**Background**

A specialist maker of paint robots needs a servomotor with a reduction gear, a holding brake and a position sensor in one unit. It turns a metering pump or a small axis inside a robot arm that is purged with clean air. Dealers also sell it as a spare part, so their workshops must be able to exchange the motor.

**Goals**

- Output: 3.8 Nm rated, 13 Nm peak, up to 800 rpm, 300 W.
- Five motor turns for one output turn, in the same sense, as the controller is set.
- Hold at least 5 Nm at the output without power.
- Lost motion at the output of 30 arcmin at most, with the motor under power.
- Carry 400 N across the middle of the output shaft. Each output bearing reaches an L10 life of 20,000 h at 800 rpm.
- The motor comes off without opening the gears, which are greased for life and must not leak.

**Constraints**

- Arm: 80 mm bore for the pilot, four M6 threads on a 112 mm circle.
- Output shaft: 14 k6, 24 mm long, with a 5 x 5 x 16 mm key and an M5 centre thread.
- Room: 360 mm long, 110 x 110 mm across, without the mating plugs.
- Mass: 3.6 kg at most.
- Supply: 230 V three-phase for the motor, 24 V for the brake.
- The robot's measuring board needs a two-pole resolver at 7 V and 10 kHz, on a 9-pin D-sub. This circuit is intrinsically safe and stays apart from all others.
- Power, brake and thermistor use a 9-way plug of 4.2 mm pitch, pushed home with 60 N.
- The arm's purge protects the motor's rear, which may stay open.
- Volume: 600 a year. Works cost: 800 euros at most.

The designer's answer:

## What the motor and gears must carry

At 95 % gear efficiency, 3.8 Nm at the output asks for 3.8 / (5 x 0.95) = 0.8 Nm from the motor, and 13 Nm asks for 2.74 Nm. Output speed of 800 rpm means 4,000 rpm at the motor. Holding 5 Nm takes 1 Nm at the motor shaft. The side load acts 12 mm behind the shaft's end.

## Everything on one axis

| Choice | Taken | Rejected, and why |
|---|---|---|
| Gear | One planetary stage, ring fixed | A spur pair reverses the sense and puts 2,740 / 7.2 = 380 N on one mesh. Three planets share that force |
| Brake | On the motor shaft | On the output, the same linings need 5 / (2 x 0.4 x 0.0159) = 393 N of spring force. The motor shaft needs 79 N |
| Sun gear | Own bearing and seal, clamped to the motor | Teeth cut on the motor shaft would open the gearbox at each motor exchange |
| Gear housing | Sand casting | A 130 mm slug, 67 mm long, weighs 2.4 kg; about 0.3 kg would remain, and the 800 euros should not pay for chips |

From the rear come resolver, rear bearing, brake, stator, front bearing and gears. The resolver sits outermost, where its zero can be set.

## A motor in a 58 mm square

The stack is 50 mm outside, 26 mm in the bore and 60 mm long. Rated torque needs a shear of 800 / (2π x 12.8² x 60) = 0.013 N/mm² in the air gap, modest for neodymium magnets. Each of six teeth carries 155 turns of 0.36 mm wire. An estimated 0.72 Nm/A gives 1.1 A rated and 3.9 A at the motor's peak of 2.8 Nm.

Twelve magnets form four poles in three rows. Six slots and four poles cog every 30 degrees, so the rows step by 10 degrees to cancel it. At 4,000 rpm a 6.2 g magnet pulls outward with at most 0.0062 x 419² x 0.0109 = 12 N. Adhesive and a 0.25 mm glass-fibre band hold it. The air gap is 0.45 mm.

The 6000 bearing at the rear locates the rotor, close to the resolver. The 6001 at the front floats on a wave washer.

## Holding without power

Four springs of 26 N press an armature on a disc with two linings. They hold 104 x 0.4 x 2 x 0.0159 = 1.3 Nm, or 6.6 Nm at the output. The disc floats on a square of the shaft, so the spring force stays inside the brake. Three non-magnetic spacers set the 0.2 mm gap. The 10 W coil is estimated to pull with 300 N when hot, against 110 N from the compressed springs.

## Five to one with no profile shift

Sun, planets and ring have 18, 27 and 72 teeth of module 0.8, so the ratio is 1 + 72/18 = 5. At peak each sun mesh carries 2,740 / 7.2 / 3 = 127 N. Over 10 mm of face that is 127 / (10 x 0.8 x 0.31) = 51 MPa at the tooth root. Each planet pin carries 13,000 / 18 / 3 = 241 N.

Each mesh has 0.10 mm of backlash, which gives 0.10 / 18 rad = 19 arcmin at the output. The ring fits both adapter and gear housing with 0.02 mm of play and keeps the gears on one axis.

The sun's split hub is clamped by an M4 screw, estimated to hold 9 Nm. A plugged M8 x 1 hole gives access to it.

## The side load sets the bearing spacing

A 6003 and a 6203 stand 26 mm apart, and the load acts 31 mm ahead of the 6203. That bearing carries 400 x 57 / 26 = 877 N, the 6003 carries 477 N. With catalogue ratings of 9.95 and 6.37 kN they reach about 30,000 and 50,000 h. With a 5 mm rib between them, where this one is 15 mm, the 6203 would carry 1,175 N and last 12,700 h, which fails. A shim picked at assembly sets the preload.

## Materials and processes at 600 a year

| Pieces | Material | Process | What it asks of the shape |
|---|---|---|---|
| Housing | Aluminium 6063-T6 | Extruded, bored | One outline over its length |
| Shields, adapter | Aluminium 6061-T6 | Turned, milled | Seats on one axis |
| Gear housing | Aluminium A356 | Sand-cast, turned | One core |
| Laminations | M400-50A | Progressive die | One blank, 72,000 a year |
| End insulators | PBT-GF30 V0 | Injection moulded | Draft; the same piece at both ends |
| Shaft, brake disc, counter plate | Steel C45 | Turned, then milled, broached or ground | A through square in the disc |
| Brake yoke, armature | Mild steel S235 | Turned, milled | The yoke's coil groove open to one face |
| Brake spacers | Stainless 303 | Turned, ground in sets | Equal lengths |
| Brake springs | Spring steel | Coiled | Closed ends |
| Sun, planets | 16MnCr5 | Hobbed, case-hardened, bores and seats ground | A neck behind the sun's teeth for the hob |
| Planet pins | 100Cr6 | Turned, hardened, ground | Relief under the head |
| Carrier | 42CrMo4 | Turned, milled, ground | Planet plate and output shaft in one |
| Ring gear | 42CrMo4 | Turned, broached | Teeth right through |
| Bracket | Steel S355 | Laser-cut, bent once | One bend line |
| Stay | Aluminium 6061-T6 | Milled | Tilted top |

Resolver, bearings, seals, magnets, connectors and screws are bought. Aluminium keeps the frame light.

## Two cable routes that never meet

Phases, brake, thermistor and earth leave the 9-way plug and pass a grommet. The earth lead ends on the rear shield; the others enter the motor through a bush. The brake's pair ends in its yoke; the phase and thermistor leads run on along the housing wall past the brake. Six resolver leads have their own sleeve to the D-sub.

The bracket's bend lies about 50 mm from the plug's centre, a long lever for 60 N. A stay screwed to the rear shield holds the sheet 16 mm from that centre.

## Assembly and motor exchange

1. Wind, impregnate and bond the stator into the housing.
2. Build and test the brake. Slide it on the shaft with its coil powered, add bearing and rear shield, and insert this cartridge.
3. Fit the front bearing and front shield.
4. Build, grease and close the gearbox. Seat it on the motor, clamp the sun through the access hole and fit the plug.
5. Drive the four M5 motor screws from the rear, down the housing's corner recesses.
6. Set and clamp the resolver, then fit the connectors.

For a motor exchange, the bracket and its stay come off, the sun's clamp screw is turned to the access hole with 24 V on the brake and loosened there, and the M5 screws come out. The gears stay shut.

## Check against the brief

| Target | Verdict |
|---|---|
| 3.8 Nm, 13 Nm, 800 rpm, 300 W | Not shown. The output takes all of the motor's 0.8 Nm stall rating, so the heating at 4,000 rpm must be worked out and tested; if it is too high, the stack must grow. The peak holds at low speed only; the buyer must say at what speed 13 Nm is needed |
| 5:1, same sense | Met: 1 + 72/18 = 5, with the ring fixed |
| Hold 5 Nm | 6.6 Nm calculated; friction to be tested |
| 30 arcmin | 19 nominal, 24 estimated at worst; to be tested |
| 400 N, 20,000 h | Met: about 30,000 h at the worse bearing. About 100 N of preload is too little beside the side load to shorten this |
| Motor off, gears shut | Met: the sun stays behind with its bearing and seal |
| No leaks | Two lip seals, an O-ring and sealed screws; to be tested |
| Arm and shaft interfaces | Met: 79.97 mm pilot, four 6.6 mm holes on 112 mm; shaft 14 k6 x 24 mm, key 5 x 5 x 16 mm, M5 thread |
| 360 x 110 x 110 mm | Met: about 322 mm with the cable loop, 95 mm wide, 98 mm high |
| 3.6 kg | Met: 2.9 kg in the specification, 3.2 kg by adding up the pieces |
| Supplies, resolver, separate circuits | Supplies and resolver met by the windings and the bought parts: at 4,000 rpm the motor generates about 0.72 x 419 / √3 = 174 V, under 230 V. The resolver has its own leads and connector; the distances that intrinsic safety asks for are to be worked out and tested |
| 60 N on the plug | Stay fitted; deflection to be tested |
| 800 euros | Not costed; parts and work must be priced before release. Extruded housing, sand casting, shared insulator and bought resolver serve it |

Weak spots:

- The brake releases only up to a gap of about 0.34 mm. That leaves 0.14 mm for lining wear, enough for holding but not for regular stopping. The stop button drops the brake too, so this stays open until the buyer says how often it must stop a turning motor; more wear needs a stronger coil.
- With the brake on, play at the disc's square adds up to 5 arcmin.
- A hooded D-sub socket clears the rear shield by only about 0.9 mm. That is for a 31 x 15 mm hood; the buyer's size is still to be asked, and a larger one needs the D-sub set higher.
- The open rear relies on the arm's purge.

design.py (build123d, millimetres) builds the pieces and their assembly, and ends with product, the parts list, where each made piece names the folder of its shop programs. Its other words: bodies: what moves as one, the first standing still; joins: how the copies of a body hold; joints: a tree, each at 0 in the pose drawn; after: joints that move first; stops: copies that meet at the end of a range; couples: gears, screws, belts and cables; springs: their two ends; cables: drawn only; order: each copy with the way it comes from, and how far; show: about six seconds of the product at work; stands: false if it is held, hung or bolted down; mounted: what a wall, door or bench holds; planet: wheels on a carrier; part_of: the larger machine; in_place: wound, tied or threaded where it sits; yearly: how many are made in a year; spec: the ratings, loads, sizes and flows of such a product; drives: what moves each axis; tools: tool points with their payload; tolerances: datums, sizes and fits that matter, by piece. Part 1 of 3:

FILE: design.py
"""Robot servomotor with holding brake, resolver and a 5:1 planetary gearbox.

Round pieces are built about their own z, which points to the output. A turned section is a list of
corners (diameter, z, chamfer): along the outside from rear to front, and back along the bore.
"""

import math

from build123d import *


# Fits and threads
PILOT_PLAY, GEAR_PLAY = 0.03, 0.06  # come off a spigot; the gearbox has room on the motor to centre itself on the shaft
RING_PLAY = 0.02  # H7/g6: the ring gear is the register between sun and carrier
SEAT_GRIP = 0.005  # k5 journal in a bearing
PRESS = 0.02
PITCH = {2.5: 0.45, 3: 0.5, 4: 0.7, 5: 0.8}
CLEAR = {2.5: 2.9, 3: 3.4, 4: 4.5, 5: 5.5, 6: 6.6}
DRILL_POINT = 140
SPOT_D, SPOT_DEPTH = 6, 3.5  # counterbore for an M3 head
DOWEL_D, DOWEL_SLIP, DOWEL_TIGHT = 3, 3.04, 2.98
CENTRE_D = 3  # 60 degree centre holes of the motor shaft
CENTRE_DEPTH = CENTRE_D / 2 / math.tan(math.radians(30))

# Motor frame
FRAME = 58
MOTOR_PCD, MOTOR_PILOT_D, MOTOR_PILOT_L = 63, 40, 2.5  # flange of the 58 frame
RECESS_R, PAD_R, CORNER_R = 4.6, 1.2, 8
BOLT_XY = MOTOR_PCD / 2 * math.cos(math.radians(45))
PAD = BOLT_XY - RECESS_R  # half the flat between two corner recesses
SHIELD_L = 13
HOUSING_L, FLANGE_T, SPIGOT_L = 129, 8, 3
HOUSING_BORE = 49
TIE_XY, TIE_THREAD = (-13.5, 25), 8.5  # shield screws
REAR_DOWEL, FRONT_DOWEL, SHIELD_DOWEL_L = (-25, 13.5), (25, -13.5), 10
HUMP_FROM, HUMP_H, HUMP_L, HUMP_R = 7.5, 2.5, 10.5, 2.4
LEAD_ANGLE, LEAD_R, LEAD_D, BUSH_L = 61, 26.4, 7, 6  # way out for the leads
LEAD_IN_R, LEAD_POCKET, LEAD_FLOOR = 18.5, 7.6, 4  # pocket behind it
SLEEVING_W, SLEEVING_H, SLEEVING_T = 10.5, 2.9, 0.3  # keeps the leads off the brake disc
EARTH_XY, SMALL_THREAD, LOCK_WASHER_T = (25, -10), 6.5, 0.5
LABEL_W, LABEL_T, LABEL_Y = 17.5, 0.15, 67.5
LABEL_L = 40

# Stator and rotor
STATOR_D, STATOR_BORE, STATOR_BOND = 50, 26, 0.08
LAMINATION_T, LAMINATIONS, SLOTS = 0.5, 120, 6
STACK_L = LAMINATIONS * LAMINATION_T
TOOTH_W, SLOT_MOUTH, SLOT_R = 6.6, 2.4, 0.5
TIP_END, TIP_ROOT, TOOTH_ROOT, SLOT_FLOOR = 13.9, 14.6, 21, 21.4
LINER_T, WEDGE_BACK, SEPARATOR_T, SEPARATOR_OVER = 0.25, 14.9, 0.5, 5
INSULATOR_D, INSULATOR_BORE, INSULATOR_T = 47.6, 26.2, 2.5  # its thickness is the creepage from wire to steel, IEC 60664-1 for 250 V
CROWN_H, GUARD_H, RIM_W, RIM_H, MOULD_DRAFT = 1, 6, 1.2, 4, 1
LINER_L, TURN_FROM = STACK_L + 2 * INSULATOR_T, 15.2  # the end turns stay clear of the wedges' way in
POLES, MAGNET_ROWS, MAGNET_ARC, MAGNET_T = 4, 3, 78, 2.8
MAGNET_STEP = 360 / math.lcm(SLOTS, POLES) / MAGNET_ROWS  # skew: the rows share one period of the cogging, which cancels
MAGNET_L = STACK_L / MAGNET_ROWS
CORE_D, BOND, BAND_T = 18.9, 0.05, 0.25
THERMISTOR_D, THERMISTOR_L = 3, 6
REAR_BEARING, FRONT_BEARING = (10, 26, 8), (12, 28, 8)  # 6000, 6001
WAVE_OD, WAVE_ID, WAVE_T, WAVE_H = 27.6, 23, 0.3, 1.4
REAR_CLIP = dict(groove=9.6, lug=3.3, back=1.8, hole=1.5, wide=3, gap=2.4)  # DIN 471 10 x 1
CLIP_T, CLIP_SLOT = 1, 1.1
MOTOR_SHAFT_D, MOTOR_SHAFT_L, SHOULDER_D, WAIST_D = 9, 20, 15, 13

# Holding brake: a closed unit, whose disc floats on a square of the shaft between armature and counter plate
YOKE_D, YOKE_L, YOKE_BACK, YOKE_BORE, YOKE_SPIGOT = 48, 18, 5, 14, 1.5
YOKE_STANDOFF, YOKE_FLAT = 0.2, 20.9  # its spigot clamps the bearing before its back seats; the leads pass over the flat
COIL_R, COIL_W, YOKE_LEAD_D, YOKE_DOWEL_L = 16.5, 5, 3, 8
SPRINGS, SPRING_R, POCKET_D = 4, 10.5, 5
SPRING_D, SPRING_WIRE, SPRING_COILS, SPRING_FREE, SPRING_L = 4.8, 0.8, 10, 16, 12  # 26 N each: 1.3 N m on the two linings
BRAKE_GAP, ARMATURE_T, FIXTURE_R, FIXTURE_D = 0.2, 3.5, 11.8, 3
DISC_D, DISC_T, LINING_ID, LINING_T = 37, 3, 27, 1  # the linings are ground to size on the disc
SQUARE, SQUARE_R, SQUARE_LEAD, BRAKE_PLAY = 15, 1.5, 2.5, 0.04
PLATE_T, PLATE_BORE, SPACER_R, GUIDE_W, SPACER_BORE, SPACER_THREAD = 2.5, 24, 21.5, 4.5, 2.7, 6
SPACER_L = BRAKE_GAP + ARMATURE_T + DISC_T + 2 * LINING_T  # sets the gap; it releases up to 0.34

# Resolver
RESOLVER_D, RESOLVER_L, RESOLVER_WALL, RESOLVER_ROTOR_D, RESOLVER_GAP = 41.5, 25, 1.5, 27, 0.3
HUB_D, HUB_L, HUB_BORE, HUB_SCREW_ANGLE, SHAFT_SUNK = 18.5, 4.5, 9.525, 135, 0.8
RESOLVER_SUNK, RESOLVER_RIM, RESOLVER_GROOVE = 2.5, 1.5, 39.4  # servo flange
CLAMP_R, CLAMP_ANGLE, CLAMP_D, CLAMP_FOOT, CLAMP_H = 24.4, 83, 9, 7, 2.7
CLAMP_NIP = 0.15  # the lip bears on the rim before the foot seats
BAND_FROM, BAND_ARC = 64, 106
OUTLET_ANGLE, OUTLET_Y = 194, -9.5

# Connector bracket, flat, as seen from the rear
SHEET_T, BEND_R, BEND_K, BEND_ANGLE = 1.5, 2.5, 0.43, 25
BEND_AT, BEND_SLANT = (30, 14), 30
BEND_ALLOWANCE = math.radians(BEND_ANGLE) * (BEND_R + BEND_K * SHEET_T)
BRACKET_LEFT, BRACKET_RIGHT, WING_TOP, WING_RIGHT, WING_FOOT = -32.4, 30.5, 54.7, -7.7, 6
EAR_TOP, EAR_RIGHT, EAR_R = 47, 27.7, 2.8
ARCH_R, ARCH_STRETCH = 21.3, 3.2
KEY_WAY_XY, KEY_WAY_D = (-4.2, 26), 6  # lets the key reach the resolver's upper clamp
FOOT_NOTCH, LOBE_TOP = (22.5, -12), -19  # over a shield screw
BRACKET_SCREWS, BRACKET_THREAD = [(25, 3), (25, -7)], 7.7
BRACKET_HOLES = [(-23.4, 13.8, 2.5), (-29, 18.5, 2.5), (23.5, -22.8, 4.5)]
GROMMET_XY, GROMMET_HOLE, GROMMET_BORE, GROMMET_D, GROMMET_LIP = (-19.2, 25.5), 10, 7, 14, 2
STAY_XY, STAY_W, STAY_FOOT, STAY_HEEL, STAY_POST, STAY_THREAD = (-29.3, 29), 7.6, 5, 4.5, 6, 5.3  # holds the wing against the plug's push
DSUB_XY, DSUB_NOTCH, NOTCH_R = (13, 35.5), (18.8, 9.7), 4  # a socket with a 31 x 15 hood clears the shield
DSUB_FLANGE, DSUB_HOLES, DSUB_T = (30.8, 12.5), 25, 0.8  # IEC 60807 shell size E
DSUB_NOSE, DSUB_BACK, DSUB_SKIN, DSUB_TAIL = (17.7, 9.2, 5.9), (19.3, 10.7, 4.2), 0.4, 4
DSUB_PINS = [(2.77 * (2 - k), 1.42) for k in range(5)] + [(2.77 * (1.5 - k), -1.42) for k in range(4)]  # pins 1 to 9 of a plug, from its wired side
POST_AF, POST_L, POST_STUD, POST_WASHER_T = 4.8, 4.4, 9, 1
PLUG_XY, PLUG_W, PLUG_PITCH, PLUG_BACK, PLUG_FRONT, PLUG_NOSE = (-20.9, 42.7), 13.4, 4.2, 7.5, 4.5, 11.3
PLUG_RIB, LATCH_W, LATCH_H, LATCH_BARB, LATCH_PLAY = 3.6, 8.5, 1.8, 0.7, 0.2
PLUG_WINDOW = (PLUG_W + PLUG_RIB + 0.4, PLUG_W + 2 * (LATCH_H - LATCH_BARB))

# Gearbox
GEAR_FLANGE, GEAR_PCD, GEAR_BODY_D, GEAR_BODY_T = 95, 112, 90, 6
GEAR_FLANGE_T, GEAR_PILOT_D, GEAR_PILOT_L, NOSE_D = 8, 80, 16, 47
ADAPTER_L, ADAPTER_FLANGE_T, NECK_D, BELL_D, BELL_L, JOINT_GAP = 42, 15, 46, 54, 8, 0.2
ACCESS_D, ACCESS_PITCH = 8, 1  # plugged hole over the sun's clamp screw, DIN 908 M8 x 1
MODULE, SUN_TEETH, PLANET_TEETH, PLANETS = 0.8, 18, 27, 3
BACKLASH = 0.05  # off each gear, as the flanks of sun and planets run as hobbed and hardened
RING_TEETH = SUN_TEETH + 2 * PLANET_TEETH
RATIO = 1 + RING_TEETH / SUN_TEETH
PLANET_R = MODULE * (SUN_TEETH + PLANET_TEETH) / 2
RING_D, RING_W, RING_PROUD, RING_PCD, RING_THREAD = 76, 12, 2, 68, 9.2
SCREW_SEAL = (7.2, 4.1, 1)  # bonded seal M4, whose steel ring bears the screw's load; the screws stand inside the O-ring
RING_DOWEL_L, RING_DOWEL_IN, CORD = 20, 6, 1.5
PLANET_W, NEEDLE_OD, NEEDLE_L, THRUST_D, THRUST_T, END_PLAY = 10, 10, 9, 12, 0.5, 0.25
PIN_D, PIN_HEAD_D, PIN_HEAD_T, RELIEF_R, RELIEF_DEPTH = 6, 10, 1.5, 0.5, 0.2
CARRIER_T, LOBE_R, COLLAR_D, COLLAR_L, SUN_ROOM = 7, 6.5, 20, 2.5, (18, 1.5)
CARRIER_BEARING, OUTPUT_BEARING, RIB_BORE, RIB_L = (17, 35, 10), (17, 40, 12), 32, 15  # 6003 and 6203, back to back on a rib
PRELOAD_SHIM = (24, 17.06, 1.1)  # DIN 988, made up in steps of 0.05 for the width and play of the bearings, so that the pair has about 100 N of preload
OUTPUT_CLIP = dict(groove=16.2, lug=3.8, back=2.3, hole=1.7, wide=3.4, gap=3.3)  # DIN 471 17 x 1
SUN_BEARING, SUN_FLOAT = (17, 26, 5), 0.3  # 6803; it floats, as the motor's shaft locates the sun
SNAP_T, SNAP_W, SNAP_SLOT, SUN_GROOVE, ADAPTER_GROOVE = 1.2, 1.75, 1.3, 16.4, 26.8  # flat-wire snap rings SW 17 and SB 26
SUN_SEAL, OUTPUT_SEAL, SEAL_W, SEAL_LEAD = (22, 35), (17, 40), 7, (19.6, 2)  # lead-in to DIN 3760
SUN_HUB_D, SUN_HUB_L, SUN_NECK_D, SUN_W, SUN_BORE_L, HOB_ROOM = 26, 10, 12, 11, 18.5, 9
SLIT, SAW_D, SAW_XZ, PINCH_X, PINCH_SEAT, PINCH_SPOT = 1, 32, (11.5, -3.5), 8.5, 4.5, 7.5
OUTPUT_D, OUTPUT_L, KEY_W, KEY_L, KEY_DEPTH = 14, 24, 5, 16, 3  # 14 k6 with a DIN 6885 key
SHOULDER_PROUD = 2  # a hub stops on the shaft, clear of nose and seal
END_SCREW, END_THREAD, END_DRILL, END_CONE = 5, 12.5, 17, 8.1  # DIN 332-2 D M5, for the screw that draws a hub on

# Stations along the axis, from the motor's rear face
AXIS_Z = GEAR_FLANGE / 2
Y_SHAFT = -RESOLVER_L - HUB_L + SHAFT_SUNK
Y_YOKE = SHIELD_L + SPIGOT_L
Y_REAR_BEARING = Y_YOKE - YOKE_SPIGOT - REAR_BEARING[2]
Y_ARMATURE = Y_YOKE + YOKE_L + BRAKE_GAP
Y_DISC = Y_ARMATURE + ARMATURE_T + LINING_T
Y_PLATE = Y_YOKE + YOKE_L + SPACER_L
Y_SQUARE, Y_SQUARE_END = Y_DISC - SQUARE_LEAD, Y_PLATE
Y_STACK = 64
Y_FRONT = SHIELD_L + HOUSING_L
Y_FRONT_BEARING = Y_FRONT - SPIGOT_L
Y_FACE = Y_FRONT + FLANGE_T
Y_SUN = Y_FACE + MOTOR_PILOT_L + 0.5
Y_SUN_SEAL = Y_SUN + SUN_HUB_L + 2
Y_SUN_BEARING = Y_SUN_SEAL + SEAL_W + 1.5
Y_GEAR = Y_FACE + ADAPTER_L
Y_RING = Y_GEAR - RING_PROUD
Y_PLANET = Y_RING + (RING_W - PLANET_W) / 2
Y_CARRIER = Y_PLANET + PLANET_W + THRUST_T
Y_PIN = Y_PLANET - THRUST_T - END_PLAY - PIN_HEAD_T
Y_CARRIER_BEARING = Y_CARRIER + CARRIER_T + COLLAR_L
Y_OUTPUT_BEARING = Y_CARRIER_BEARING + CARRIER_BEARING[2] + RIB_L
Y_OUTPUT_CLIP = Y_OUTPUT_BEARING + OUTPUT_BEARING[2] + PRELOAD_SHIM[2]
Y_OUTPUT_GROOVE = Y_OUTPUT_CLIP - (CLIP_SLOT - CLIP_T)  # the preload holds the circlip on the groove's front flank
Y_NOSE = Y_OUTPUT_GROOVE + CLIP_T + 2 + SEAL_W
Y_END = Y_NOSE + SHOULDER_PROUD + OUTPUT_L
Y_KEY = Y_END - OUTPUT_L / 2


def turn_xy(point, angle):
    c, s = math.cos(math.radians(angle)), math.sin(math.radians(angle))
    return (c * point[0] - s * point[1], s * point[0] + c * point[1], *point[2:])


def polar(radius, angle):
    return turn_xy((radius, 0), angle)


def around(point, count, first=0):
    return [turn_xy(point, first + k * 360 / count) for k in range(count)]


# Hole patterns, as seen from the output end
TIE_HOLES = around(TIE_XY, 4)
*SUNK_TIES, STAY_TIE = TIE_HOLES  # at the rear, one of them also holds the bracket's stay
MOTOR_HOLES = around((MOTOR_PCD / 2, 0), 4, 45)
YOKE_HOLES = around((COIL_R, 0), 3, LEAD_ANGLE + 60)
CLAMP_HOLES = around((CLAMP_R, 0), 2, CLAMP_ANGLE)
BRACKET_TAPS = [(-x, y) for x, y in BRACKET_SCREWS]
YOKE_DOWEL = polar(COIL_R, LEAD_ANGLE + 120)
SPACER_ANGLE = LEAD_ANGLE + 60
SPACER_HOLES = around((SPACER_R, 0), 3, SPACER_ANGLE)
SPRING_HOLES = around((SPRING_R, 0), SPRINGS, 45)
FIXTURE_HOLES = around((FIXTURE_R, 0), 2)
PIN_HOLES = around((PLANET_R, 0), PLANETS)
RING_HOLES = around((RING_PCD / 2, 0), 4)
RING_DOWEL = polar(RING_PCD / 2, 45)
GEAR_HOLES = around((GEAR_PCD / 2, 0), 4, 45)


def chamfered(corners):
    """The points (radius, z) of a turned section, with its chamfers cut."""
    plain = [Vector(c[0] / 2, c[1]) for c in corners]
    points = []
    for k, (corner, here) in enumerate(zip(corners, plain)):
        ends = [here + (plain[n % len(plain)] - here).normalized() * corner[2] for n in (k - 1, k + 1)] if corner[2:] else [here]
        points += [(p.X, p.Y) for p in ends]
    return points


def half_section(corners):
    with BuildSketch(Plane.XZ) as sketch:
        Polygon(*chamfered(corners), align=None)
    return sketch.sketch


def rounded(corners):
    """A polygon from corners (x, y) or (x, y, radius)."""
    with BuildSketch() as sketch:
        Polygon(*[c[:2] for c in corners], align=None)
        for x, y, radius in [c for c in corners if c[2:]]:
            fillet(sketch.vertices().sort_by_distance((x, y, 0))[0], radius)
    face = sketch.face()
    return face if face.normal_at().Z > 0 else -face


def point_depth(d):
    return d / 2 / math.tan(math.radians(DRILL_POINT / 2))


def pilot_hole(d, depth):
    """Diameter and depth of the drilled hole under a thread."""
    return d - PITCH[d], depth + 3 * PITCH[d]


def blind_hole(d, depth, drill_d, drill_depth):
    """A tapped or reamed hole that goes down from z = 0, with the drill's end beneath it."""
    with BuildPart(mode=Mode.PRIVATE) as hole:
        revolve(half_section([(0, 0), (d, 0), (d, -depth), (drill_d, -depth), (drill_d, -drill_depth), (0, -drill_depth - point_depth(drill_d))]), Axis.Z)
    return hole.part


def tapped(d, depth):
    return blind_hole(d, depth, *pilot_hole(d, depth))


def reamed(d, depth):
    return blind_hole(d, depth, DOWEL_D - 0.2, depth + 1)


def on_face(points, z, up=True):
    """Places for holes in the face at z that looks to the output (up) or to the rear."""
    return [Location((x, y, z), (0 if up else 180, 0, 0)) for x, y in points]


def flank(teeth, inner, outer, thicker):
    """Three points (radius, degrees from the tooth's middle) along a 20 degree involute."""
    pitch = MODULE * teeth / 2
    base = pitch * math.cos(math.radians(20))
    involute = lambda r: math.sqrt((r / base) ** 2 - 1) - math.acos(base / r)
    half = math.pi / (2 * teeth) + thicker / (2 * pitch) + involute(pitch)
    start = max(inner, base)
    return [(r, math.degrees(half - involute(r))) for r in (start + (outer - start) * t for t in (0, 0.4, 1))]


def toothed(teeth, below, above, thicker):
    """A gear's outline with a tooth on +x, from `below` modules under the pitch circle to `above` over it."""
    inner, outer = MODULE * (teeth / 2 - below), MODULE * (teeth / 2 + above)
    side, step = flank(teeth, inner, outer, thicker), 360 / teeth
    foot, tip = side[0][1], side[-1][1]
    with BuildLine() as tooth:
        for way in (-1, 1):
            ThreePointArc(*[polar(r, way * a) for r, a in side])
            if side[0][0] > inner:
                Line(polar(inner, way * foot), polar(side[0][0], way * foot))
        ThreePointArc(*[polar(outer, a) for a in (-tip, 0, tip)])
        ThreePointArc(*[polar(inner, a) for a in (foot, step / 2, step - foot)])
    face = Face(Wire([edge.rotate(Axis.Z, k * step) for k in range(teeth) for edge in tooth.edges()]))
    return face if face.normal_at().Z > 0 else -face


def tip_d(teeth):
    return MODULE * (teeth + 2)


# ---------------------------------------------------------------- motor frame

FRAME_CORNER = [(FRAME / 2, PAD, PAD_R), (PAD, PAD, RECESS_R), (PAD, FRAME / 2, PAD_R)]
FRAME_OUTLINE = [turn_xy(c, 90 * k) for k in range(4) for c in FRAME_CORNER]
HUMP = [(PAD, FRAME / 2 + HUMP_H, PAD_R), (HUMP_FROM, FRAME / 2 + HUMP_H, HUMP_R), (HUMP_FROM, FRAME / 2)]
SHIELD_OUTLINE = FRAME_OUTLINE[:2] + HUMP + FRAME_OUTLINE[3:]
BLANK_D = 76  # the round that the square flanges are cut from
STATOR_SEAT, STATOR_STOP = STATOR_D + STATOR_BOND, Y_STACK - SHIELD_L
HOUSING = [(BLANK_D, 0), (BLANK_D, HOUSING_L), (STATOR_SEAT, HOUSING_L, 0.5), (STATOR_SEAT, STATOR_STOP), (HOUSING_BORE, STATOR_STOP), (HOUSING_BORE, 0, 0.5)]
SHIELD_DOWEL_DEPTH = SHIELD_DOWEL_L / 2 + 0.5


def make_housing():
    with BuildPart() as part:
        revolve(half_section(HOUSING), Axis.Z)
        extrude(rounded(FRAME_OUTLINE), HOUSING_L, mode=Mode.INTERSECT)
        for z, up, dowel in ((0, False, REAR_DOWEL), (HOUSING_L, True, FRONT_DOWEL)):
            with Locations(*on_face(TIE_HOLES, z, up)):
                add(tapped(3, TIE_THREAD), mode=Mode.SUBTRACT)
            with Locations(*on_face([dowel], z, up)):
                add(reamed(DOWEL_TIGHT, SHIELD_DOWEL_DEPTH), mode=Mode.SUBTRACT)
    return part.part


REAR_SPIGOT, RESOLVER_SEAT, REAR_BORE = HOUSING_BORE - PILOT_PLAY, RESOLVER_D + PILOT_PLAY, 21
SHIELD_END, YOKE_DOWEL_DEPTH = Y_YOKE - YOKE_STANDOFF, YOKE_DOWEL_L / 2 + 0.5
REAR_SHIELD = [
    (BLANK_D, 0), (BLANK_D, SHIELD_L), (REAR_SPIGOT, SHIELD_L), (REAR_SPIGOT, SHIELD_END, 0.5),
    (REAR_BEARING[1], SHIELD_END, 0.5), (REAR_BEARING[1], Y_REAR_BEARING), (REAR_BORE, Y_REAR_BEARING), (REAR_BORE, RESOLVER_SUNK),
    (RESOLVER_SEAT, RESOLVER_SUNK), (RESOLVER_SEAT, 0, 0.3),
]


def make_rear_shield():
    with BuildPart() as part:
        revolve(half_section(REAR_SHIELD), Axis.Z)
        extrude(rounded(SHIELD_OUTLINE), Y_YOKE, mode=Mode.INTERSECT)
        with Locations((0, FRAME / 2, HUMP_L)):  # the hump ends short of the seam
            Box(FRAME, FRAME, SHIELD_L, align=(Align.CENTER, Align.MIN, Align.MIN), mode=Mode.SUBTRACT)
        with BuildSketch(Plane.XY.offset(LEAD_FLOOR)):  # pocket in which the leads gather
            with Locations(polar((LEAD_IN_R + LEAD_R) / 2, LEAD_ANGLE)):
                SlotCenterToCenter(LEAD_R - LEAD_IN_R, LEAD_POCKET, rotation=LEAD_ANGLE)
        extrude(amount=Y_YOKE, mode=Mode.SUBTRACT)
        with Locations(*on_face([polar(LEAD_R, LEAD_ANGLE)], 0, False)):
            Hole(LEAD_D / 2, LEAD_FLOOR)
        with Locations(*on_face([STAY_TIE], 0, False)):
            Hole(CLEAR[3] / 2)
        with Locations(*on_face(SUNK_TIES, 0, False), *on_face(YOKE_HOLES, RESOLVER_SUNK, False)):
            CounterBoreHole(CLEAR[3] / 2, SPOT_D / 2, SPOT_DEPTH)
        with Locations(*on_face(CLAMP_HOLES + [EARTH_XY], 0, False)):
            add(tapped(3, SMALL_THREAD), mode=Mode.SUBTRACT)
        with Locations(*on_face(BRACKET_TAPS, 0, False)):
            add(tapped(4, BRACKET_THREAD), mode=Mode.SUBTRACT)
        with Locations(*on_face([REAR_DOWEL], SHIELD_L)):
            add(reamed(DOWEL_SLIP, SHIELD_DOWEL_DEPTH), mode=Mode.SUBTRACT)
        with Locations(*on_face([YOKE_DOWEL], SHIELD_END)):
            add(reamed(DOWEL_TIGHT, YOKE_DOWEL_DEPTH), mode=Mode.SUBTRACT)
    return part.part


FRONT_SPIGOT, MOTOR_PILOT, FRONT_SEAT = STATOR_SEAT - PILOT_PLAY, MOTOR_PILOT_D - GEAR_PLAY, FRONT_BEARING[1] + 0.01
FRONT_FACE, FRONT_FLOOR, FRONT_BORE = SPIGOT_L + FLANGE_T, FRONT_BEARING[2] + WAVE_H, FRONT_BEARING[0] + 1
FRONT_SHIELD = [
    (FRONT_SPIGOT, 0, 0.5), (FRONT_SPIGOT, SPIGOT_L), (BLANK_D, SPIGOT_L), (BLANK_D, FRONT_FACE),
    (MOTOR_PILOT, FRONT_FACE), (MOTOR_PILOT, FRONT_FACE + MOTOR_PILOT_L, 0.5), (FRONT_BORE, FRONT_FACE + MOTOR_PILOT_L, 0.3),
    (FRONT_BORE, FRONT_FLOOR), (FRONT_SEAT, FRONT_FLOOR), (FRONT_SEAT, 0, 0.5),
]


def make_front_shield():
    with BuildPart() as part:
        revolve(half_section(FRONT_SHIELD), Axis.Z)
        with BuildSketch():
            RectangleRounded(FRAME, FRAME, CORNER_R)
        extrude(amount=FRONT_FACE + MOTOR_PILOT_L, mode=Mode.INTERSECT)
        with Locations(*on_face(TIE_HOLES, FRONT_FACE)):
            CounterBoreHole(CLEAR[3] / 2, SPOT_D / 2, SPOT_DEPTH)
        with Locations(*on_face(MOTOR_HOLES, FRONT_FACE)):
            Hole(CLEAR[5] / 2)
        with Locations(*on_face([FRONT_DOWEL], FRONT_FACE)):
            Hole(DOWEL_SLIP / 2)
    return part.part


def make_rating_label():
    with BuildPart() as part:
        with BuildSketch():
            RectangleRounded(LABEL_W, LABEL_L, 1)
        extrude(amount=LABEL_T)
    return part.part


def make_lead_bush():
    with BuildPart() as part:
        revolve(half_section([(LEAD_D + 1.6, -0.8, 0.3), (LEAD_D + 1.6, 0), (LEAD_D, 0), (LEAD_D, BUSH_L, 0.2), (LEAD_D - 1, BUSH_L), (LEAD_D - 1, -0.8, 0.4)]), Axis.Z)
    return part.part


WALL_R, SLEEVING_L = (HOUSING_BORE - SLEEVING_H) / 2, Y_PLATE + PLATE_T - Y_YOKE


def make_lead_sleeving():
    """Pressed flat, and bonded along the housing's bore on +x."""
    sweep = math.degrees((SLEEVING_W - SLEEVING_H) / WALL_R)
    middle = Edge.make_circle(WALL_R, start_angle=-sweep / 2, end_angle=sweep / 2)
    with BuildPart() as part:
        with BuildSketch():
            SlotArc(middle, SLEEVING_H)
            SlotArc(middle, SLEEVING_H - 2 * SLEEVING_T, mode=Mode.SUBTRACT)
        extrude(amount=SLEEVING_L)
    return part.part


# ---------------------------------------------------------------- stator and rotor

SLOT_ANGLE = 180 / SLOTS
SLOT_SIDE = [(TIP_END, -SLOT_MOUTH / 2), *[turn_xy((u, TOOTH_W / 2, SLOT_R), -SLOT_ANGLE) for u in (TIP_ROOT, TOOTH_ROOT)]]
SLOT = [*SLOT_SIDE, (SLOT_FLOOR, 0, SLOT_R), *[(c[0], -c[1], *c[2:]) for c in SLOT_SIDE[::-1]]]  # the slot on +x


def slots():
    with BuildSketch() as sketch:
        with PolarLocations(0, SLOTS, SLOT_ANGLE):
            add(rounded(SLOT))
            Rectangle(TIP_ROOT, SLOT_MOUTH, align=(Align.MIN, Align.CENTER))
    return sketch.sketch


def make_lamination():
    with BuildPart() as part:
        with BuildSketch():
            Circle(STATOR_D / 2)
            Circle(STATOR_BORE / 2, mode=Mode.SUBTRACT)
            add(slots(), mode=Mode.SUBTRACT)
        extrude(amount=LAMINATION_T)
    return part.part


def make_end_insulator():
    """Covers an end of the stack; each coil is wound over a rounded crown, between a guard and the rim."""
    with BuildPart() as part:
        with BuildSketch():
            Circle(INSULATOR_D / 2)
            Circle(INSULATOR_BORE / 2, mode=Mode.SUBTRACT)
            add(slots(), mode=Mode.SUBTRACT)
        extrude(amount=INSULATOR_T)
        lean, inside = 2 * RIM_H * math.tan(math.radians(MOULD_DRAFT)), INSULATOR_D - 2 * RIM_W
        revolve(half_section([(INSULATOR_D, INSULATOR_T), (INSULATOR_D - lean, INSULATOR_T + RIM_H), (inside + lean, INSULATOR_T + RIM_H), (inside, INSULATOR_T)]), Axis.Z)
        with BuildPart(mode=Mode.PRIVATE) as tooth:
            with BuildSketch(Plane.XY.offset(INSULATOR_T)):
                Rectangle(TIP_ROOT, TOOTH_W, align=(Align.MIN, Align.CENTER))
                Circle(INSULATOR_BORE / 2, mode=Mode.SUBTRACT)
            extrude(amount=GUARD_H, taper=MOULD_DRAFT)
            with BuildSketch(Plane.YZ.offset(TIP_ROOT - 0.5)):
                with Locations((0, INSULATOR_T)):
                    RectangleRounded(TOOTH_W, 2 * CROWN_H, 0.9 * CROWN_H)
            extrude(amount=TOOTH_ROOT - TIP_ROOT + 0.5)
        with PolarLocations(0, SLOTS):
            add(tooth.part)
    return part.part


def slot_room():
    """What the liner leaves of the slot on +x."""
    with BuildSketch() as sketch:
        add(rounded(SLOT))
        offset(amount=-LINER_T, kind=Kind.INTERSECTION)
    return sketch.sketch


def make_slot_liner():
    with BuildPart() as part:
        with BuildSketch():
            add(rounded(SLOT))
            add(slot_room(), mode=Mode.SUBTRACT)
            Rectangle(TIP_ROOT, SLOT_MOUTH, align=(Align.MIN, Align.CENTER), mode=Mode.SUBTRACT)
        extrude(amount=LINER_L)
    return part.part


def make_slot_wedge():
    """Shuts the slot's mouth, over both edges of the liner."""
    with BuildPart() as part:
        with BuildSketch():
            add(slot_room())
            Rectangle(2 * WEDGE_BACK, STATOR_D, mode=Mode.INTERSECT)
        extrude(amount=LINER_L)
    return part.part


def make_phase_separator():
    with BuildPart() as part:
        with Locations((WEDGE_BACK, 0, -SEPARATOR_OVER)):
            Box(TOOTH_ROOT - WEDGE_BACK, SEPARATOR_T, LINER_L + 2 * SEPARATOR_OVER, align=(Align.MIN, Align.CENTER, Align.MIN))
    return part.part


TURN_Y = TOOTH_W / 2 + LINER_T - CROWN_H  # where an end turn begins to bend round the crown


def make_stator_coil():
    """The coil round the tooth on +x: two sides in the slots, and an end turn over each crown."""
    with BuildSketch() as half:
        add(slot_room())
        with Locations((WEDGE_BACK, -SEPARATOR_T / 2)):
            Rectangle(STATOR_D, STATOR_D, align=(Align.MIN, Align.MAX), mode=Mode.INTERSECT)
    side = half.face().rotate(Axis.Z, SLOT_ANGLE)
    turn = side.split(Plane.YZ.offset(TURN_FROM)).moved(Pos(0, 0, LINER_L / 2))
    corner = Axis((0, TURN_Y, LINER_L / 2), (1, 0, 0))
    with BuildPart() as part:
        extrude(side, LINER_L / 2, dir=(0, 0, 1))
        revolve(turn, corner, 90)
        extrude(turn.rotate(corner, 90), TURN_Y, dir=(0, -1, 0))
        mirror(about=Plane.XZ)
        mirror(about=Plane.XY)
    return part.part


def make_thermistor():
    with BuildPart() as part:
        Cylinder(THERMISTOR_D / 2, THERMISTOR_L)
        fillet(part.edges().filter_by(GeomType.CIRCLE), 0.8)
    return part.part


RESOLVER_JOURNAL, REAR_JOURNAL, FRONT_JOURNAL = HUB_BORE - 0.015, REAR_BEARING[0] + SEAT_GRIP, FRONT_BEARING[0] + SEAT_GRIP
SUN_JOURNAL, SHAFT_SQUARE = MOTOR_SHAFT_D - 0.01, SQUARE - BRAKE_PLAY
Y_ABUTMENT, Y_SHAFT_STEP, Y_SHAFT_END = Y_YOKE - YOKE_SPIGOT, Y_SUN - 1, Y_FACE + MOTOR_SHAFT_L
SHAFT = [  # z counts from the motor's rear face
    (RESOLVER_JOURNAL, Y_SHAFT, 0.3), (RESOLVER_JOURNAL, 0), (REAR_JOURNAL, 1), (REAR_JOURNAL, Y_REAR_BEARING - CLIP_SLOT),
    (REAR_CLIP["groove"], Y_REAR_BEARING - CLIP_SLOT), (REAR_CLIP["groove"], Y_REAR_BEARING), (REAR_JOURNAL, Y_REAR_BEARING),
    (REAR_JOURNAL, Y_ABUTMENT), (WAIST_D, Y_ABUTMENT, 0.3), (WAIST_D, Y_SQUARE), (CORE_D, Y_SQUARE, SQUARE_LEAD), (CORE_D, Y_SQUARE_END),
    (WAIST_D, Y_SQUARE_END), (WAIST_D, Y_STACK - 1), (CORE_D, Y_STACK - 1), (CORE_D, Y_STACK + STACK_L + 1, 0.5),
    (SHOULDER_D, Y_STACK + STACK_L + 1), (SHOULDER_D, Y_FRONT_BEARING, 0.3), (FRONT_JOURNAL, Y_FRONT_BEARING), (FRONT_JOURNAL, Y_SHAFT_STEP, 0.5),
    (SUN_JOURNAL, Y_SHAFT_STEP), (SUN_JOURNAL, Y_SHAFT_END, 0.5), (CENTRE_D, Y_SHAFT_END), (0, Y_SHAFT_END - CENTRE_DEPTH),
    (0, Y_SHAFT + CENTRE_DEPTH), (CENTRE_D, Y_SHAFT),
]


def make_shaft():
    with BuildPart() as part:
        revolve(half_section(SHAFT), Axis.Z)
        with BuildSketch(Plane.XY.offset(Y_SQUARE)):  # the square that the brake disc slides on
            Circle(CORE_D)
            Rectangle(SHAFT_SQUARE, SHAFT_SQUARE, mode=Mode.SUBTRACT)
        extrude(amount=Y_SQUARE_END - Y_SQUARE, mode=Mode.SUBTRACT)
    return part.part


MAGNET_ID = CORE_D + 2 * BOND
MAGNET_OD = MAGNET_ID + 2 * MAGNET_T


def make_magnet():
    with BuildPart() as part:
        revolve(half_section([(MAGNET_OD, 0), (MAGNET_OD, MAGNET_L), (MAGNET_ID, MAGNET_L), (MAGNET_ID, 0)]), Axis.Z, MAGNET_ARC)
    return part.part


def make_ring(outside, bore, length):
    """Bands, washers, linings and coils."""
    with BuildPart() as part:
        with BuildSketch():
            Circle(outside / 2)
            Circle(bore / 2, mode=Mode.SUBTRACT)
        extrude(amount=length)
    return part.part


# ---------------------------------------------------------------- holding brake

YOKE_PILOT, YOKE_RELIEF = REAR_BEARING[1] - PILOT_PLAY, REAR_BEARING[1] - 4
YOKE = [
    (YOKE_PILOT, -YOKE_SPIGOT, 0.3), (YOKE_PILOT, 0), (YOKE_D, 0, 0.5), (YOKE_D, YOKE_L, 0.3),
    (YOKE_BORE, YOKE_L), (YOKE_BORE, -0.5), (YOKE_RELIEF, -0.5), (YOKE_RELIEF, -YOKE_SPIGOT),
]
POCKET_DEPTH = SPRING_L - BRAKE_GAP
LEAD_FLAT = Plane((*polar(YOKE_FLAT, LEAD_ANGLE), 0), z_dir=(*polar(-1, LEAD_ANGLE), 0))


def make_brake_yoke():
    with BuildPart() as part:
        revolve(half_section(YOKE), Axis.Z)
        split(bisect_by=LEAD_FLAT)
        with BuildSketch(Plane.XY.offset(YOKE_BACK)):  # room for the coil, between the two poles
            Circle(COIL_R + COIL_W / 2)
            Circle(COIL_R - COIL_W / 2, mode=Mode.SUBTRACT)
        extrude(amount=YOKE_L, mode=Mode.SUBTRACT)
        with Locations(*on_face(SPRING_HOLES, YOKE_L)):
            Hole(POCKET_D / 2, POCKET_DEPTH)
        with Locations(*on_face(SPACER_HOLES, YOKE_L)):
            add(tapped(2.5, SPACER_THREAD), mode=Mode.SUBTRACT)
        with Locations(*on_face([YOKE_DOWEL], YOKE_BACK)):
            Hole(DOWEL_SLIP / 2)
        with Locations(*on_face(YOKE_HOLES, YOKE_BACK)):
            Hole(3 / 2)
        with Locations(*on_face([polar(COIL_R, LEAD_ANGLE)], YOKE_BACK)):
            Hole(YOKE_LEAD_D / 2)
    return part.part


ARMATURE = [(YOKE_D, 0, 0.3), (YOKE_D, ARMATURE_T, 0.3), (YOKE_BORE, ARMATURE_T, SQUARE_LEAD), (YOKE_BORE, 0, 0.3)]


def make_armature():
    with BuildPart() as part:
        revolve(half_section(ARMATURE), Axis.Z)
        split(bisect_by=LEAD_FLAT)
        with BuildSketch():  # the spacers guide it and take its torque
            with PolarLocations(SPACER_R + GUIDE_W / 2, len(SPACER_HOLES), SPACER_ANGLE):
                SlotCenterToCenter(GUIDE_W, GUIDE_W)
        extrude(amount=ARMATURE_T, mode=Mode.SUBTRACT)
        with Locations(*on_face(FIXTURE_HOLES, ARMATURE_T)):  # by which it is held for milling
            Hole(FIXTURE_D / 2)
    return part.part


DISC = [(DISC_D, 0, 0.3), (DISC_D, DISC_T, 0.3), (0, DISC_T), (0, 0)]


def make_brake_disc():
    with BuildPart() as part:
        revolve(half_section(DISC), Axis.Z)
        with BuildSketch():
            RectangleRounded(SQUARE, SQUARE, SQUARE_R)
        extrude(amount=DISC_T, mode=Mode.SUBTRACT)
    return part.part


PLATE = [(YOKE_D, 0, 0.3), (YOKE_D, PLATE_T, 0.3), (PLATE_BORE, PLATE_T, 0.3), (PLATE_BORE, 0, 0.3)]


def make_counter_plate():
    with BuildPart() as part:
        revolve(half_section(PLATE), Axis.Z)
        split(bisect_by=LEAD_FLAT)
        with Locations(*on_face(SPACER_HOLES, PLATE_T)):
            Hole(CLEAR[2.5] / 2)
    return part.part


SPACER_D = GUIDE_W - BRAKE_PLAY
SPACER = [(SPACER_D, 0, 0.2), (SPACER_D, SPACER_L, 0.2), (SPACER_BORE, SPACER_L), (SPACER_BORE, 0)]


def make_brake_spacer():
    with BuildPart() as part:
        revolve(half_section(SPACER), Axis.Z)
    return part.part


def make_brake_spring():
    return make_ring(SPRING_D, SPRING_D - 2 * SPRING_WIRE, SPRING_L)


# ---------------------------------------------------------------- resolver; z counts from the motor's rear face

RESOLVER_BORE = RESOLVER_D - 2 * RESOLVER_WALL
HUB_SCREW_Y = -RESOLVER_L - HUB_L / 2


def make_resolver_case():
    with BuildPart() as part:
        revolve(half_section([
            (RESOLVER_D, -RESOLVER_L, 0.6), (RESOLVER_D, -CLAMP_H - 0.3), (RESOLVER_GROOVE, -CLAMP_H - 0.3), (RESOLVER_GROOVE, -RESOLVER_RIM),
            (RESOLVER_D, -RESOLVER_RIM), (RESOLVER_D, RESOLVER_SUNK, 0.3), (RESOLVER_BORE - 3, RESOLVER_SUNK), (RESOLVER_BORE - 3, -4),
            (RESOLVER_BORE, -4), (RESOLVER_BORE, -RESOLVER_L, 0.2)]), Axis.Z)
        with BuildSketch(Plane.YZ.rotated((0, 0, OUTLET_ANGLE)).offset(RESOLVER_BORE / 2 - 1)):  # window for the leads
            with Locations((0, OUTLET_Y)):
                SlotOverall(8, 4, rotation=90)
        extrude(amount=RESOLVER_WALL + 2, mode=Mode.SUBTRACT)
    return part.part


def make_resolver_stator():
    gap = RESOLVER_ROTOR_D + 2 * RESOLVER_GAP
    with BuildPart() as part:
        revolve(half_section([(RESOLVER_BORE, 0.4 - RESOLVER_L), (RESOLVER_BORE, -4), (gap, -4), (gap, 0.4 - RESOLVER_L, 0.2)]), Axis.Z)
        with Locations((*polar(16.4, 171), 0.4 - RESOLVER_L)):  # filling point of the potting
            Cylinder(1.1, 0.6, mode=Mode.SUBTRACT)
    return part.part


def make_resolver_band():
    with BuildPart() as part:
        revolve(half_section([(RESOLVER_D + 0.2, 1.2 - RESOLVER_L), (RESOLVER_D + 0.2, -5), (RESOLVER_D, -5), (RESOLVER_D, 1.2 - RESOLVER_L)]), Axis.Z, BAND_ARC)
    return part.part


def make_resolver_rotor():
    with BuildPart() as part:
        revolve(half_section([(RESOLVER_ROTOR_D, 0.4 - RESOLVER_L, 0.2), (RESOLVER_ROTOR_D, -4), (HUB_BORE + 3, -4), (HUB_BORE + 3, 0.4 - RESOLVER_L)]), Axis.Z)
        with Locations((*polar(11.7, 104), 0.4 - RESOLVER_L)):  # filling point of the potting
            Cylinder(1.1, 0.6, mode=Mode.SUBTRACT)
    return part.part


def make_resolver_hub():
    end = -RESOLVER_L - HUB_L
    with BuildPart() as part:
        revolve(half_section([(HUB_D, end, 0.3), (HUB_D, 0.4 - RESOLVER_L), (HUB_BORE + 3, 0.4 - RESOLVER_L), (HUB_BORE + 3, 0), (HUB_BORE, 0), (HUB_BORE, end, 0.4)]), Axis.Z)
        with Locations(Rot(0, 0, HUB_SCREW_ANGLE) * Location((HUB_D / 2, 0, HUB_SCREW_Y), (0, 90, 0))):
            Hole(3 / 2, HUB_D / 2)
    return part.part


def make_servo_clamp():
    with BuildPart() as part:
        revolve(half_section([(CLAMP_FOOT, CLAMP_NIP), (CLAMP_FOOT, RESOLVER_RIM), (CLAMP_D, RESOLVER_RIM), (CLAMP_D, CLAMP_H, 0.2), (3.2, CLAMP_H), (3.2, CLAMP_NIP)]), Axis.Z)
    return part.part


# ---------------------------------------------------------------- bracket and connectors; z points to the rear

NOTCH_LEFT, NOTCH_RIGHT, NOTCH_FLOOR = DSUB_XY[0] - DSUB_NOTCH[0] / 2, DSUB_XY[0] + DSUB_NOTCH[0] / 2, DSUB_XY[1] - DSUB_NOTCH[1] / 2
BRACKET_OUTLINE = [
    (BRACKET_RIGHT, -25.5, 3), (BRACKET_RIGHT, LOBE_TOP, 4.5), (FOOT_NOTCH[0] - 2, LOBE_TOP, 2.5), (*FOOT_NOTCH, 2.5), (BRACKET_RIGHT, FOOT_NOTCH[1], 2),
    (BRACKET_RIGHT, 6, 20), (EAR_RIGHT, EAR_TOP, EAR_R), (NOTCH_RIGHT, EAR_TOP, 2), (NOTCH_RIGHT, NOTCH_FLOOR, NOTCH_R), (NOTCH_LEFT, NOTCH_FLOOR, NOTCH_R),
    (NOTCH_LEFT, EAR_TOP, EAR_R), (WING_RIGHT, EAR_TOP, 0.8), (WING_RIGHT, WING_TOP, EAR_R), (BRACKET_LEFT, WING_TOP, 2), (BRACKET_LEFT, 15, 3),
    (-28.5, WING_FOOT, 2), (0, WING_FOOT), (12, -16), (12, -34, 3), (21, -34, 3),
]
POST_HOLES = [(DSUB_XY[0] + side * DSUB_HOLES / 2, DSUB_XY[1]) for side in (1, -1)]
BEND_LINE = Location((*BEND_AT, 0), (0, 0, BEND_SLANT))  # x along the bend, y to the connectors
BEND_AXIS = Location((0, -BEND_ALLOWANCE / 2, SHEET_T + BEND_R))
FOLDED = BEND_LINE * BEND_AXIS * Rot(BEND_ANGLE, 0, 0) * BEND_AXIS.inverse() * Pos(0, -BEND_ALLOWANCE, 0) * BEND_LINE.inverse()


def bracket_flat():
    with BuildSketch() as flat:
        add(rounded(BRACKET_OUTLINE))
        with Locations(polar(ARCH_STRETCH / 2, BEND_SLANT + 90)):  # arch over the resolver
            SlotCenterToCenter(ARCH_STRETCH, 2 * ARCH_R, rotation=BEND_SLANT + 90, mode=Mode.SUBTRACT)
        fillet([v for v in flat.vertices() if abs(v.Y - WING_FOOT) < 0.01 and v.X > -ARCH_R - 2 or abs(v.X - 12) < 0.01 and v.Y > -ARCH_R], 1.5)
        with Locations((KEY_WAY_XY[0], KEY_WAY_XY[1] - KEY_WAY_D / 2)):
            SlotCenterToCenter(KEY_WAY_D, KEY_WAY_D, rotation=90, mode=Mode.SUBTRACT)
        fillet(flat.vertices().filter_by(lambda v: v.Y < KEY_WAY_XY[1] - 0.1).sort_by_distance((*KEY_WAY_XY, 0))[:2], 1)
        with Locations((PLUG_XY[0] + PLUG_RIB / 2, PLUG_XY[1])):
            RectangleRounded(*PLUG_WINDOW, 0.3, mode=Mode.SUBTRACT)
        for x, y, d in [*BRACKET_HOLES, (*GROMMET_XY, GROMMET_HOLE), (*STAY_XY, CLEAR[3]), *[(*p, 3.1) for p in POST_HOLES], *[(*p, CLEAR[4]) for p in BRACKET_SCREWS]]:
            with Locations((x, y)):
                Circle(d / 2, mode=Mode.SUBTRACT)
    return flat.sketch


def make_bracket():
    """Its foot lies on the rear shield; the slanted bend tips both connectors clear of the housing."""
    flat = bracket_flat()
    across = lambda offset: Plane(BEND_LINE * Location((0, offset, 0), (-90, 0, 0)))
    foot = flat.face().split(across(-BEND_ALLOWANCE / 2), Keep.BOTTOM)
    wing = flat.face().split(across(BEND_ALLOWANCE / 2), Keep.TOP)
    with BuildPart() as part:
        extrude(foot, SHEET_T, dir=(0, 0, 1))
        cut = part.faces().filter_by(across(0)).sort_by(SortBy.AREA)[-1]
        revolve(cut, Axis.X.located(BEND_LINE * BEND_AXIS), BEND_ANGLE)
        extrude(wing.moved(FOLDED), SHEET_T, dir=Plane(FOLDED).z_dir)
    return part.part


# The stay's x runs along the bend; it stands on the shield with its screw hole at the origin
STAY = Location((-STAY_TIE[0], STAY_TIE[1], 0), (0, 0, BEND_SLANT))
STAY_TOP = STAY.inverse() * FOLDED * Location((*STAY_XY, 0), (0, 0, BEND_SLANT))
STAY_X, STAY_SKEW = STAY_TOP.position.X / 2, STAY_TOP.position.X / STAY_TOP.position.Y
STAY_EDGES = [(STAY_TOP * Pos(0, way * STAY_POST / 2)).position for way in (-1, 1)]
STAY_RISE, STAY_END = STAY_EDGES[0].Y, STAY_EDGES[1].Y + STAY_THREAD * math.sin(math.radians(BEND_ANGLE))
STAY_OUTLINE = [(STAY_SKEW * y + side * STAY_W / 2, y, STAY_POST / 2) for side, y in ((1, -STAY_HEEL), (1, STAY_END), (-1, STAY_END), (-1, -STAY_HEEL))]


def make_stay():
    with BuildPart() as part:
        extrude(rounded(STAY_OUTLINE), 2 * STAY_TOP.position.Z)
        split(bisect_by=Plane(STAY_TOP), keep=Keep.BOTTOM)
        with Locations((STAY_X, STAY_RISE, STAY_FOOT)):  # room for the screw's head and the grommet
            Box(3 * STAY_W, 2 * STAY_END, 2 * STAY_END, align=(Align.CENTER, Align.MAX, Align.MIN), mode=Mode.SUBTRACT)
        with Locations((0, 0, STAY_FOOT)):
            Hole(CLEAR[3] / 2)
        with Locations(STAY_TOP):
            add(tapped(3, STAY_THREAD), mode=Mode.SUBTRACT)
    return part.part


def dee(width, height, radius):
    """The D of a D-sub: its sides lean by 10 degrees."""
    lean = height / 2 * math.tan(math.radians(10))
    half = width / 2 - lean + radius * (1 / math.tan(math.radians(40)) - 1)
    return rounded([(half - lean, -height / 2, radius), (half + lean, height / 2, radius), (-half - lean, height / 2, radius), (-half + lean, -height / 2, radius)])


def dee_inside(size):
    return dee(size[0] - 2 * DSUB_SKIN, size[1] - 2 * DSUB_SKIN, 2.6 - DSUB_SKIN)


def make_dsub_shell():
    with BuildPart() as part:
        with BuildSketch():
            RectangleRounded(*DSUB_FLANGE, 1)
            with GridLocations(DSUB_HOLES, 0, 2, 1):
                Circle(3.1 / 2, mode=Mode.SUBTRACT)
        extrude(amount=DSUB_T)
        extrude(dee(*DSUB_NOSE[:2], 2.6), -DSUB_NOSE[2])
        extrude(dee(*DSUB_BACK[:2], 2.6), DSUB_T + DSUB_BACK[2])
        fillet(part.faces().sort_by(Axis.Z)[-1].edges(), 0.3)
        extrude(dee_inside(DSUB_NOSE), -DSUB_NOSE[2], mode=Mode.SUBTRACT)
        extrude(dee_inside(DSUB_NOSE), DSUB_T, mode=Mode.SUBTRACT)
        extrude(dee_inside(DSUB_BACK).moved(Pos(0, 0, DSUB_T)), DSUB_BACK[2], mode=Mode.SUBTRACT)
        with BuildSketch(Plane.XZ.offset(-DSUB_NOSE[1] / 2)):  # three earthing dimples
            with Locations(*[(4 * k, -DSUB_NOSE[2] / 2) for k in (-1, 0, 1)]):
                SlotOverall(3, 2, rotation=90)
        extrude(amount=DSUB_SKIN / 2, mode=Mode.SUBTRACT)
    return part.part


INSERT_L, CAVITY_L = DSUB_T + DSUB_BACK[2] + DSUB_TAIL, 2  # its tail stands out of the shell


def make_dsub_insert():
    with BuildPart() as part:
        extrude(dee_inside(DSUB_NOSE), DSUB_T)
        extrude(dee_inside(DSUB_BACK).moved(Pos(0, 0, DSUB_T)), INSERT_L - DSUB_T)
        with Locations(*on_face(DSUB_PINS, INSERT_L)):
            Hole(0.9, CAVITY_L)  # crimp cavities
        with Locations(*on_face(DSUB_PINS, 0, False)):
            Cylinder(0.5, DSUB_NOSE[2] - 0.6, align=(Align.CENTER, Align.CENTER, Align.MIN))  # pins
    return part.part

def make_dsub_post():
    with BuildPart() as part:
        with BuildSketch():
            RegularPolygon(POST_AF / 2, 6, major_radius=False, rotation=30)
        extrude(amount=POST_L)
        revolve(half_section([(0, -POST_STUD), (3, -POST_STUD, 0.35), (3, 0), (0, 0)]), Axis.Z)
        with Locations((0, 0, POST_L)):
            Hole(3 / 2, POST_L - 1)
    return part.part


PLUG_WAYS = [(PLUG_PITCH * column, PLUG_PITCH * row) for row in (1, 0, -1) for column in (-1, 0, 1)]


def make_power_plug():
    """z = 0 on the bracket's front face, where its flange stops; two latches spring out behind the sheet."""
    back, side = SHEET_T + PLUG_BACK, PLUG_W / 2
    with BuildPart() as part:
        with BuildSketch(Plane.XY.offset(-PLUG_FRONT)):
            RectangleRounded(PLUG_W, PLUG_W, 0.4)
        extrude(amount=PLUG_FRONT + back)
        with BuildSketch():  # flange
            with Locations((PLUG_RIB / 2, 0)):
                RectangleRounded(PLUG_WINDOW[0] + 1, PLUG_WINDOW[1] + 1.2, 1)
        extrude(amount=-1.2)
        with BuildSketch():  # collar that centres it in the window, so that both latches catch
            with Locations((PLUG_RIB / 2, 0)):
                RectangleRounded(PLUG_WINDOW[0] - 0.3, PLUG_WINDOW[1] - 0.3, 0.4)
        extrude(amount=1)
        with BuildSketch():  # shroud, with a keying tower on one side
            with Locations((-1.3, 0)):
                RectangleRounded(PLUG_W - 3.6, PLUG_W + 0.6, 2)
            with Locations((side - 0.7, 0)):
                RectangleRounded(4.6, PLUG_W + 1.4, 1.6)
            with Locations((side + PLUG_RIB - 0.6, -0.5)):
                RectangleRounded(2.2, PLUG_W, 0.9)
            RectangleRounded(PLUG_W - 0.2, PLUG_W - 2, 0.8)
            with Locations((side, 0)):
                Rectangle(2 * PLUG_RIB - 1, PLUG_W - 3)
        extrude(amount=-PLUG_NOSE)
        with BuildSketch(Plane.XZ):  # stepped guide ribs on the keyed side
            Polygon((side - 1, 0), (side + PLUG_RIB, 0), (side + PLUG_RIB, SHEET_T + 1.5), (side + 1.8, SHEET_T + 2.5), (side + 1.8, back - 1), (side - 1, back - 1), align=None)
        extrude(amount=side - 0.4, both=True)
        with Locations(*[(side + 1, y, SHEET_T + 1) for y in (-PLUG_PITCH / 2, PLUG_PITCH / 2)]):
            Box(PLUG_RIB, 2.4, back, align=(Align.MIN, Align.CENTER, Align.MIN), mode=Mode.SUBTRACT)
        for way in (1, -1):  # latches
            with BuildSketch(Plane.YZ):
                Polygon(*[(way * (side + y), SHEET_T + z) for y, z in ((LATCH_H, LATCH_PLAY), (0, 5.6), (-0.4, 4.4), (LATCH_H - 0.9, LATCH_PLAY))][::way], align=None)
            extrude(amount=LATCH_W / 2, both=True)
        for z, depth in ((back, -4), (-PLUG_NOSE, 8)):  # contact cavities
            with BuildSketch(Plane.XY.offset(z)):
                with Locations(*PLUG_WAYS):
                    Rectangle(3.4, 3.4)
            extrude(amount=depth, mode=Mode.SUBTRACT)
        with Locations(*on_face(PLUG_WAYS, 8 - PLUG_NOSE, False)):
            Cylinder(0.55, 6, align=(Align.CENTER, Align.CENTER, Align.MIN))  # pins
    return part.part


def make_grommet():
    with BuildPart() as part:
        with Locations((0, 0, GROMMET_LIP / 2), (0, 0, -SHEET_T - GROMMET_LIP / 2)):
            Cylinder(GROMMET_D / 2, GROMMET_LIP)
        fillet(part.edges(), 0.4 * GROMMET_LIP)
        with Locations((0, 0, -SHEET_T / 2)):
            Cylinder(GROMMET_HOLE / 2, SHEET_T)  # the groove that the sheet sits in
            Cylinder(GROMMET_BORE / 2, SHEET_T + 2 * GROMMET_LIP, mode=Mode.SUBTRACT)
        fillet(part.edges().filter_by(GeomType.CIRCLE).filter_by(lambda e: abs(e.radius - GROMMET_BORE / 2) < 0.01), 0.2 * GROMMET_LIP)
    return part.part


TERMINAL_T, TERMINAL_D, TERMINAL_L = 0.75, 3.3, 9


def make_earth_terminal():
    with BuildPart() as part:
        with BuildSketch():
            Circle(5.7 / 2)
            Rectangle(TERMINAL_L / 2 + 0.3, 2.8, align=(Align.MIN, Align.CENTER))
            Circle(3.2 / 2, mode=Mode.SUBTRACT)
        extrude(amount=TERMINAL_T)
        with BuildSketch(Plane.YZ.offset(TERMINAL_L / 2)):
            with Locations((0, TERMINAL_D / 2)):
                Circle(TERMINAL_D / 2)
                Circle(TERMINAL_D / 2 - TERMINAL_T, mode=Mode.SUBTRACT)
        extrude(amount=TERMINAL_L / 2)
    return part.part


# ---------------------------------------------------------------- gearbox

SUN_L, SUN_DRILL = Y_PLANET + PLANET_W - Y_SUN, MOTOR_SHAFT_D - 0.3
SUN_SHOULDER, SUN_TEETH_FROM, SUN_SEAT = Y_SUN_BEARING - Y_SUN, SUN_L - SUN_W, SUN_BEARING[0] + SEAT_GRIP
SUN_SNAP, SUN_SEAT_END = SUN_SHOULDER + SUN_BEARING[2], SUN_TEETH_FROM - HOB_ROOM
SUN = [
    (SUN_HUB_D, 0, 0.5), (SUN_HUB_D, SUN_HUB_L, 0.5), (SUN_SEAL[0], SUN_HUB_L), (SUN_SEAL[0], SUN_SHOULDER - SEAL_LEAD[1]), (SEAL_LEAD[0], SUN_SHOULDER),
    (SUN_SEAT, SUN_SHOULDER), (SUN_SEAT, SUN_SNAP), (SUN_GROOVE, SUN_SNAP), (SUN_GROOVE, SUN_SNAP + SNAP_SLOT), (SUN_SEAT, SUN_SNAP + SNAP_SLOT),
    (SUN_SEAT, SUN_SEAT_END, 0.4), (SUN_NECK_D, SUN_SEAT_END), (SUN_NECK_D, SUN_TEETH_FROM), (tip_d(SUN_TEETH), SUN_TEETH_FROM), (tip_d(SUN_TEETH), SUN_L, 0.5), (0, SUN_L),
    (0, SUN_BORE_L + 1 + point_depth(SUN_DRILL)), (SUN_DRILL, SUN_BORE_L + 1), (SUN_DRILL, SUN_BORE_L),
    (MOTOR_SHAFT_D, SUN_BORE_L), (MOTOR_SHAFT_D, 0, 0.4),
]


def tooth_gaps(teeth):
    with BuildSketch() as gaps:
        Circle(tip_d(teeth) / 2 + 1)
        add(toothed(teeth, 1.25, 1.1, -BACKLASH), mode=Mode.SUBTRACT)
    return gaps.sketch


def make_sun():
    with BuildPart() as part:
        revolve(half_section(SUN), Axis.Z)
        extrude(tooth_gaps(SUN_TEETH).moved(Pos(0, 0, SUN_TEETH_FROM)), SUN_W, dir=(0, 0, 1), mode=Mode.SUBTRACT)
        with Locations((SLIT / 2, 0, SUN_HUB_L)):  # cross slit, which frees half of the hub
            Box(SUN_HUB_D, SUN_HUB_D, SLIT, align=(Align.MIN, Align.CENTER, Align.MIN), mode=Mode.SUBTRACT)
        with BuildSketch(Plane.XZ):  # the slit that the screw draws shut
            with Locations(SAW_XZ):
                Circle(SAW_D / 2)
        extrude(amount=SLIT / 2, both=True, mode=Mode.SUBTRACT)
        with Locations(Location((PINCH_X, SUN_HUB_D / 2, SUN_HUB_L / 2), (-90, 0, 0))):
            CounterBoreHole(CLEAR[4] / 2, PINCH_SPOT / 2, SUN_HUB_D / 2 - PINCH_SEAT, SUN_HUB_D / 2)
            Hole(4 / 2, SUN_HUB_D)
    return part.part


PLANET_BORE = NEEDLE_OD - 0.015  # N6, as the cup's maker asks
PLANET = [(tip_d(PLANET_TEETH), 0, 0.4), (tip_d(PLANET_TEETH), PLANET_W, 0.4), (PLANET_BORE, PLANET_W, 0.3), (PLANET_BORE, 0, 0.3)]
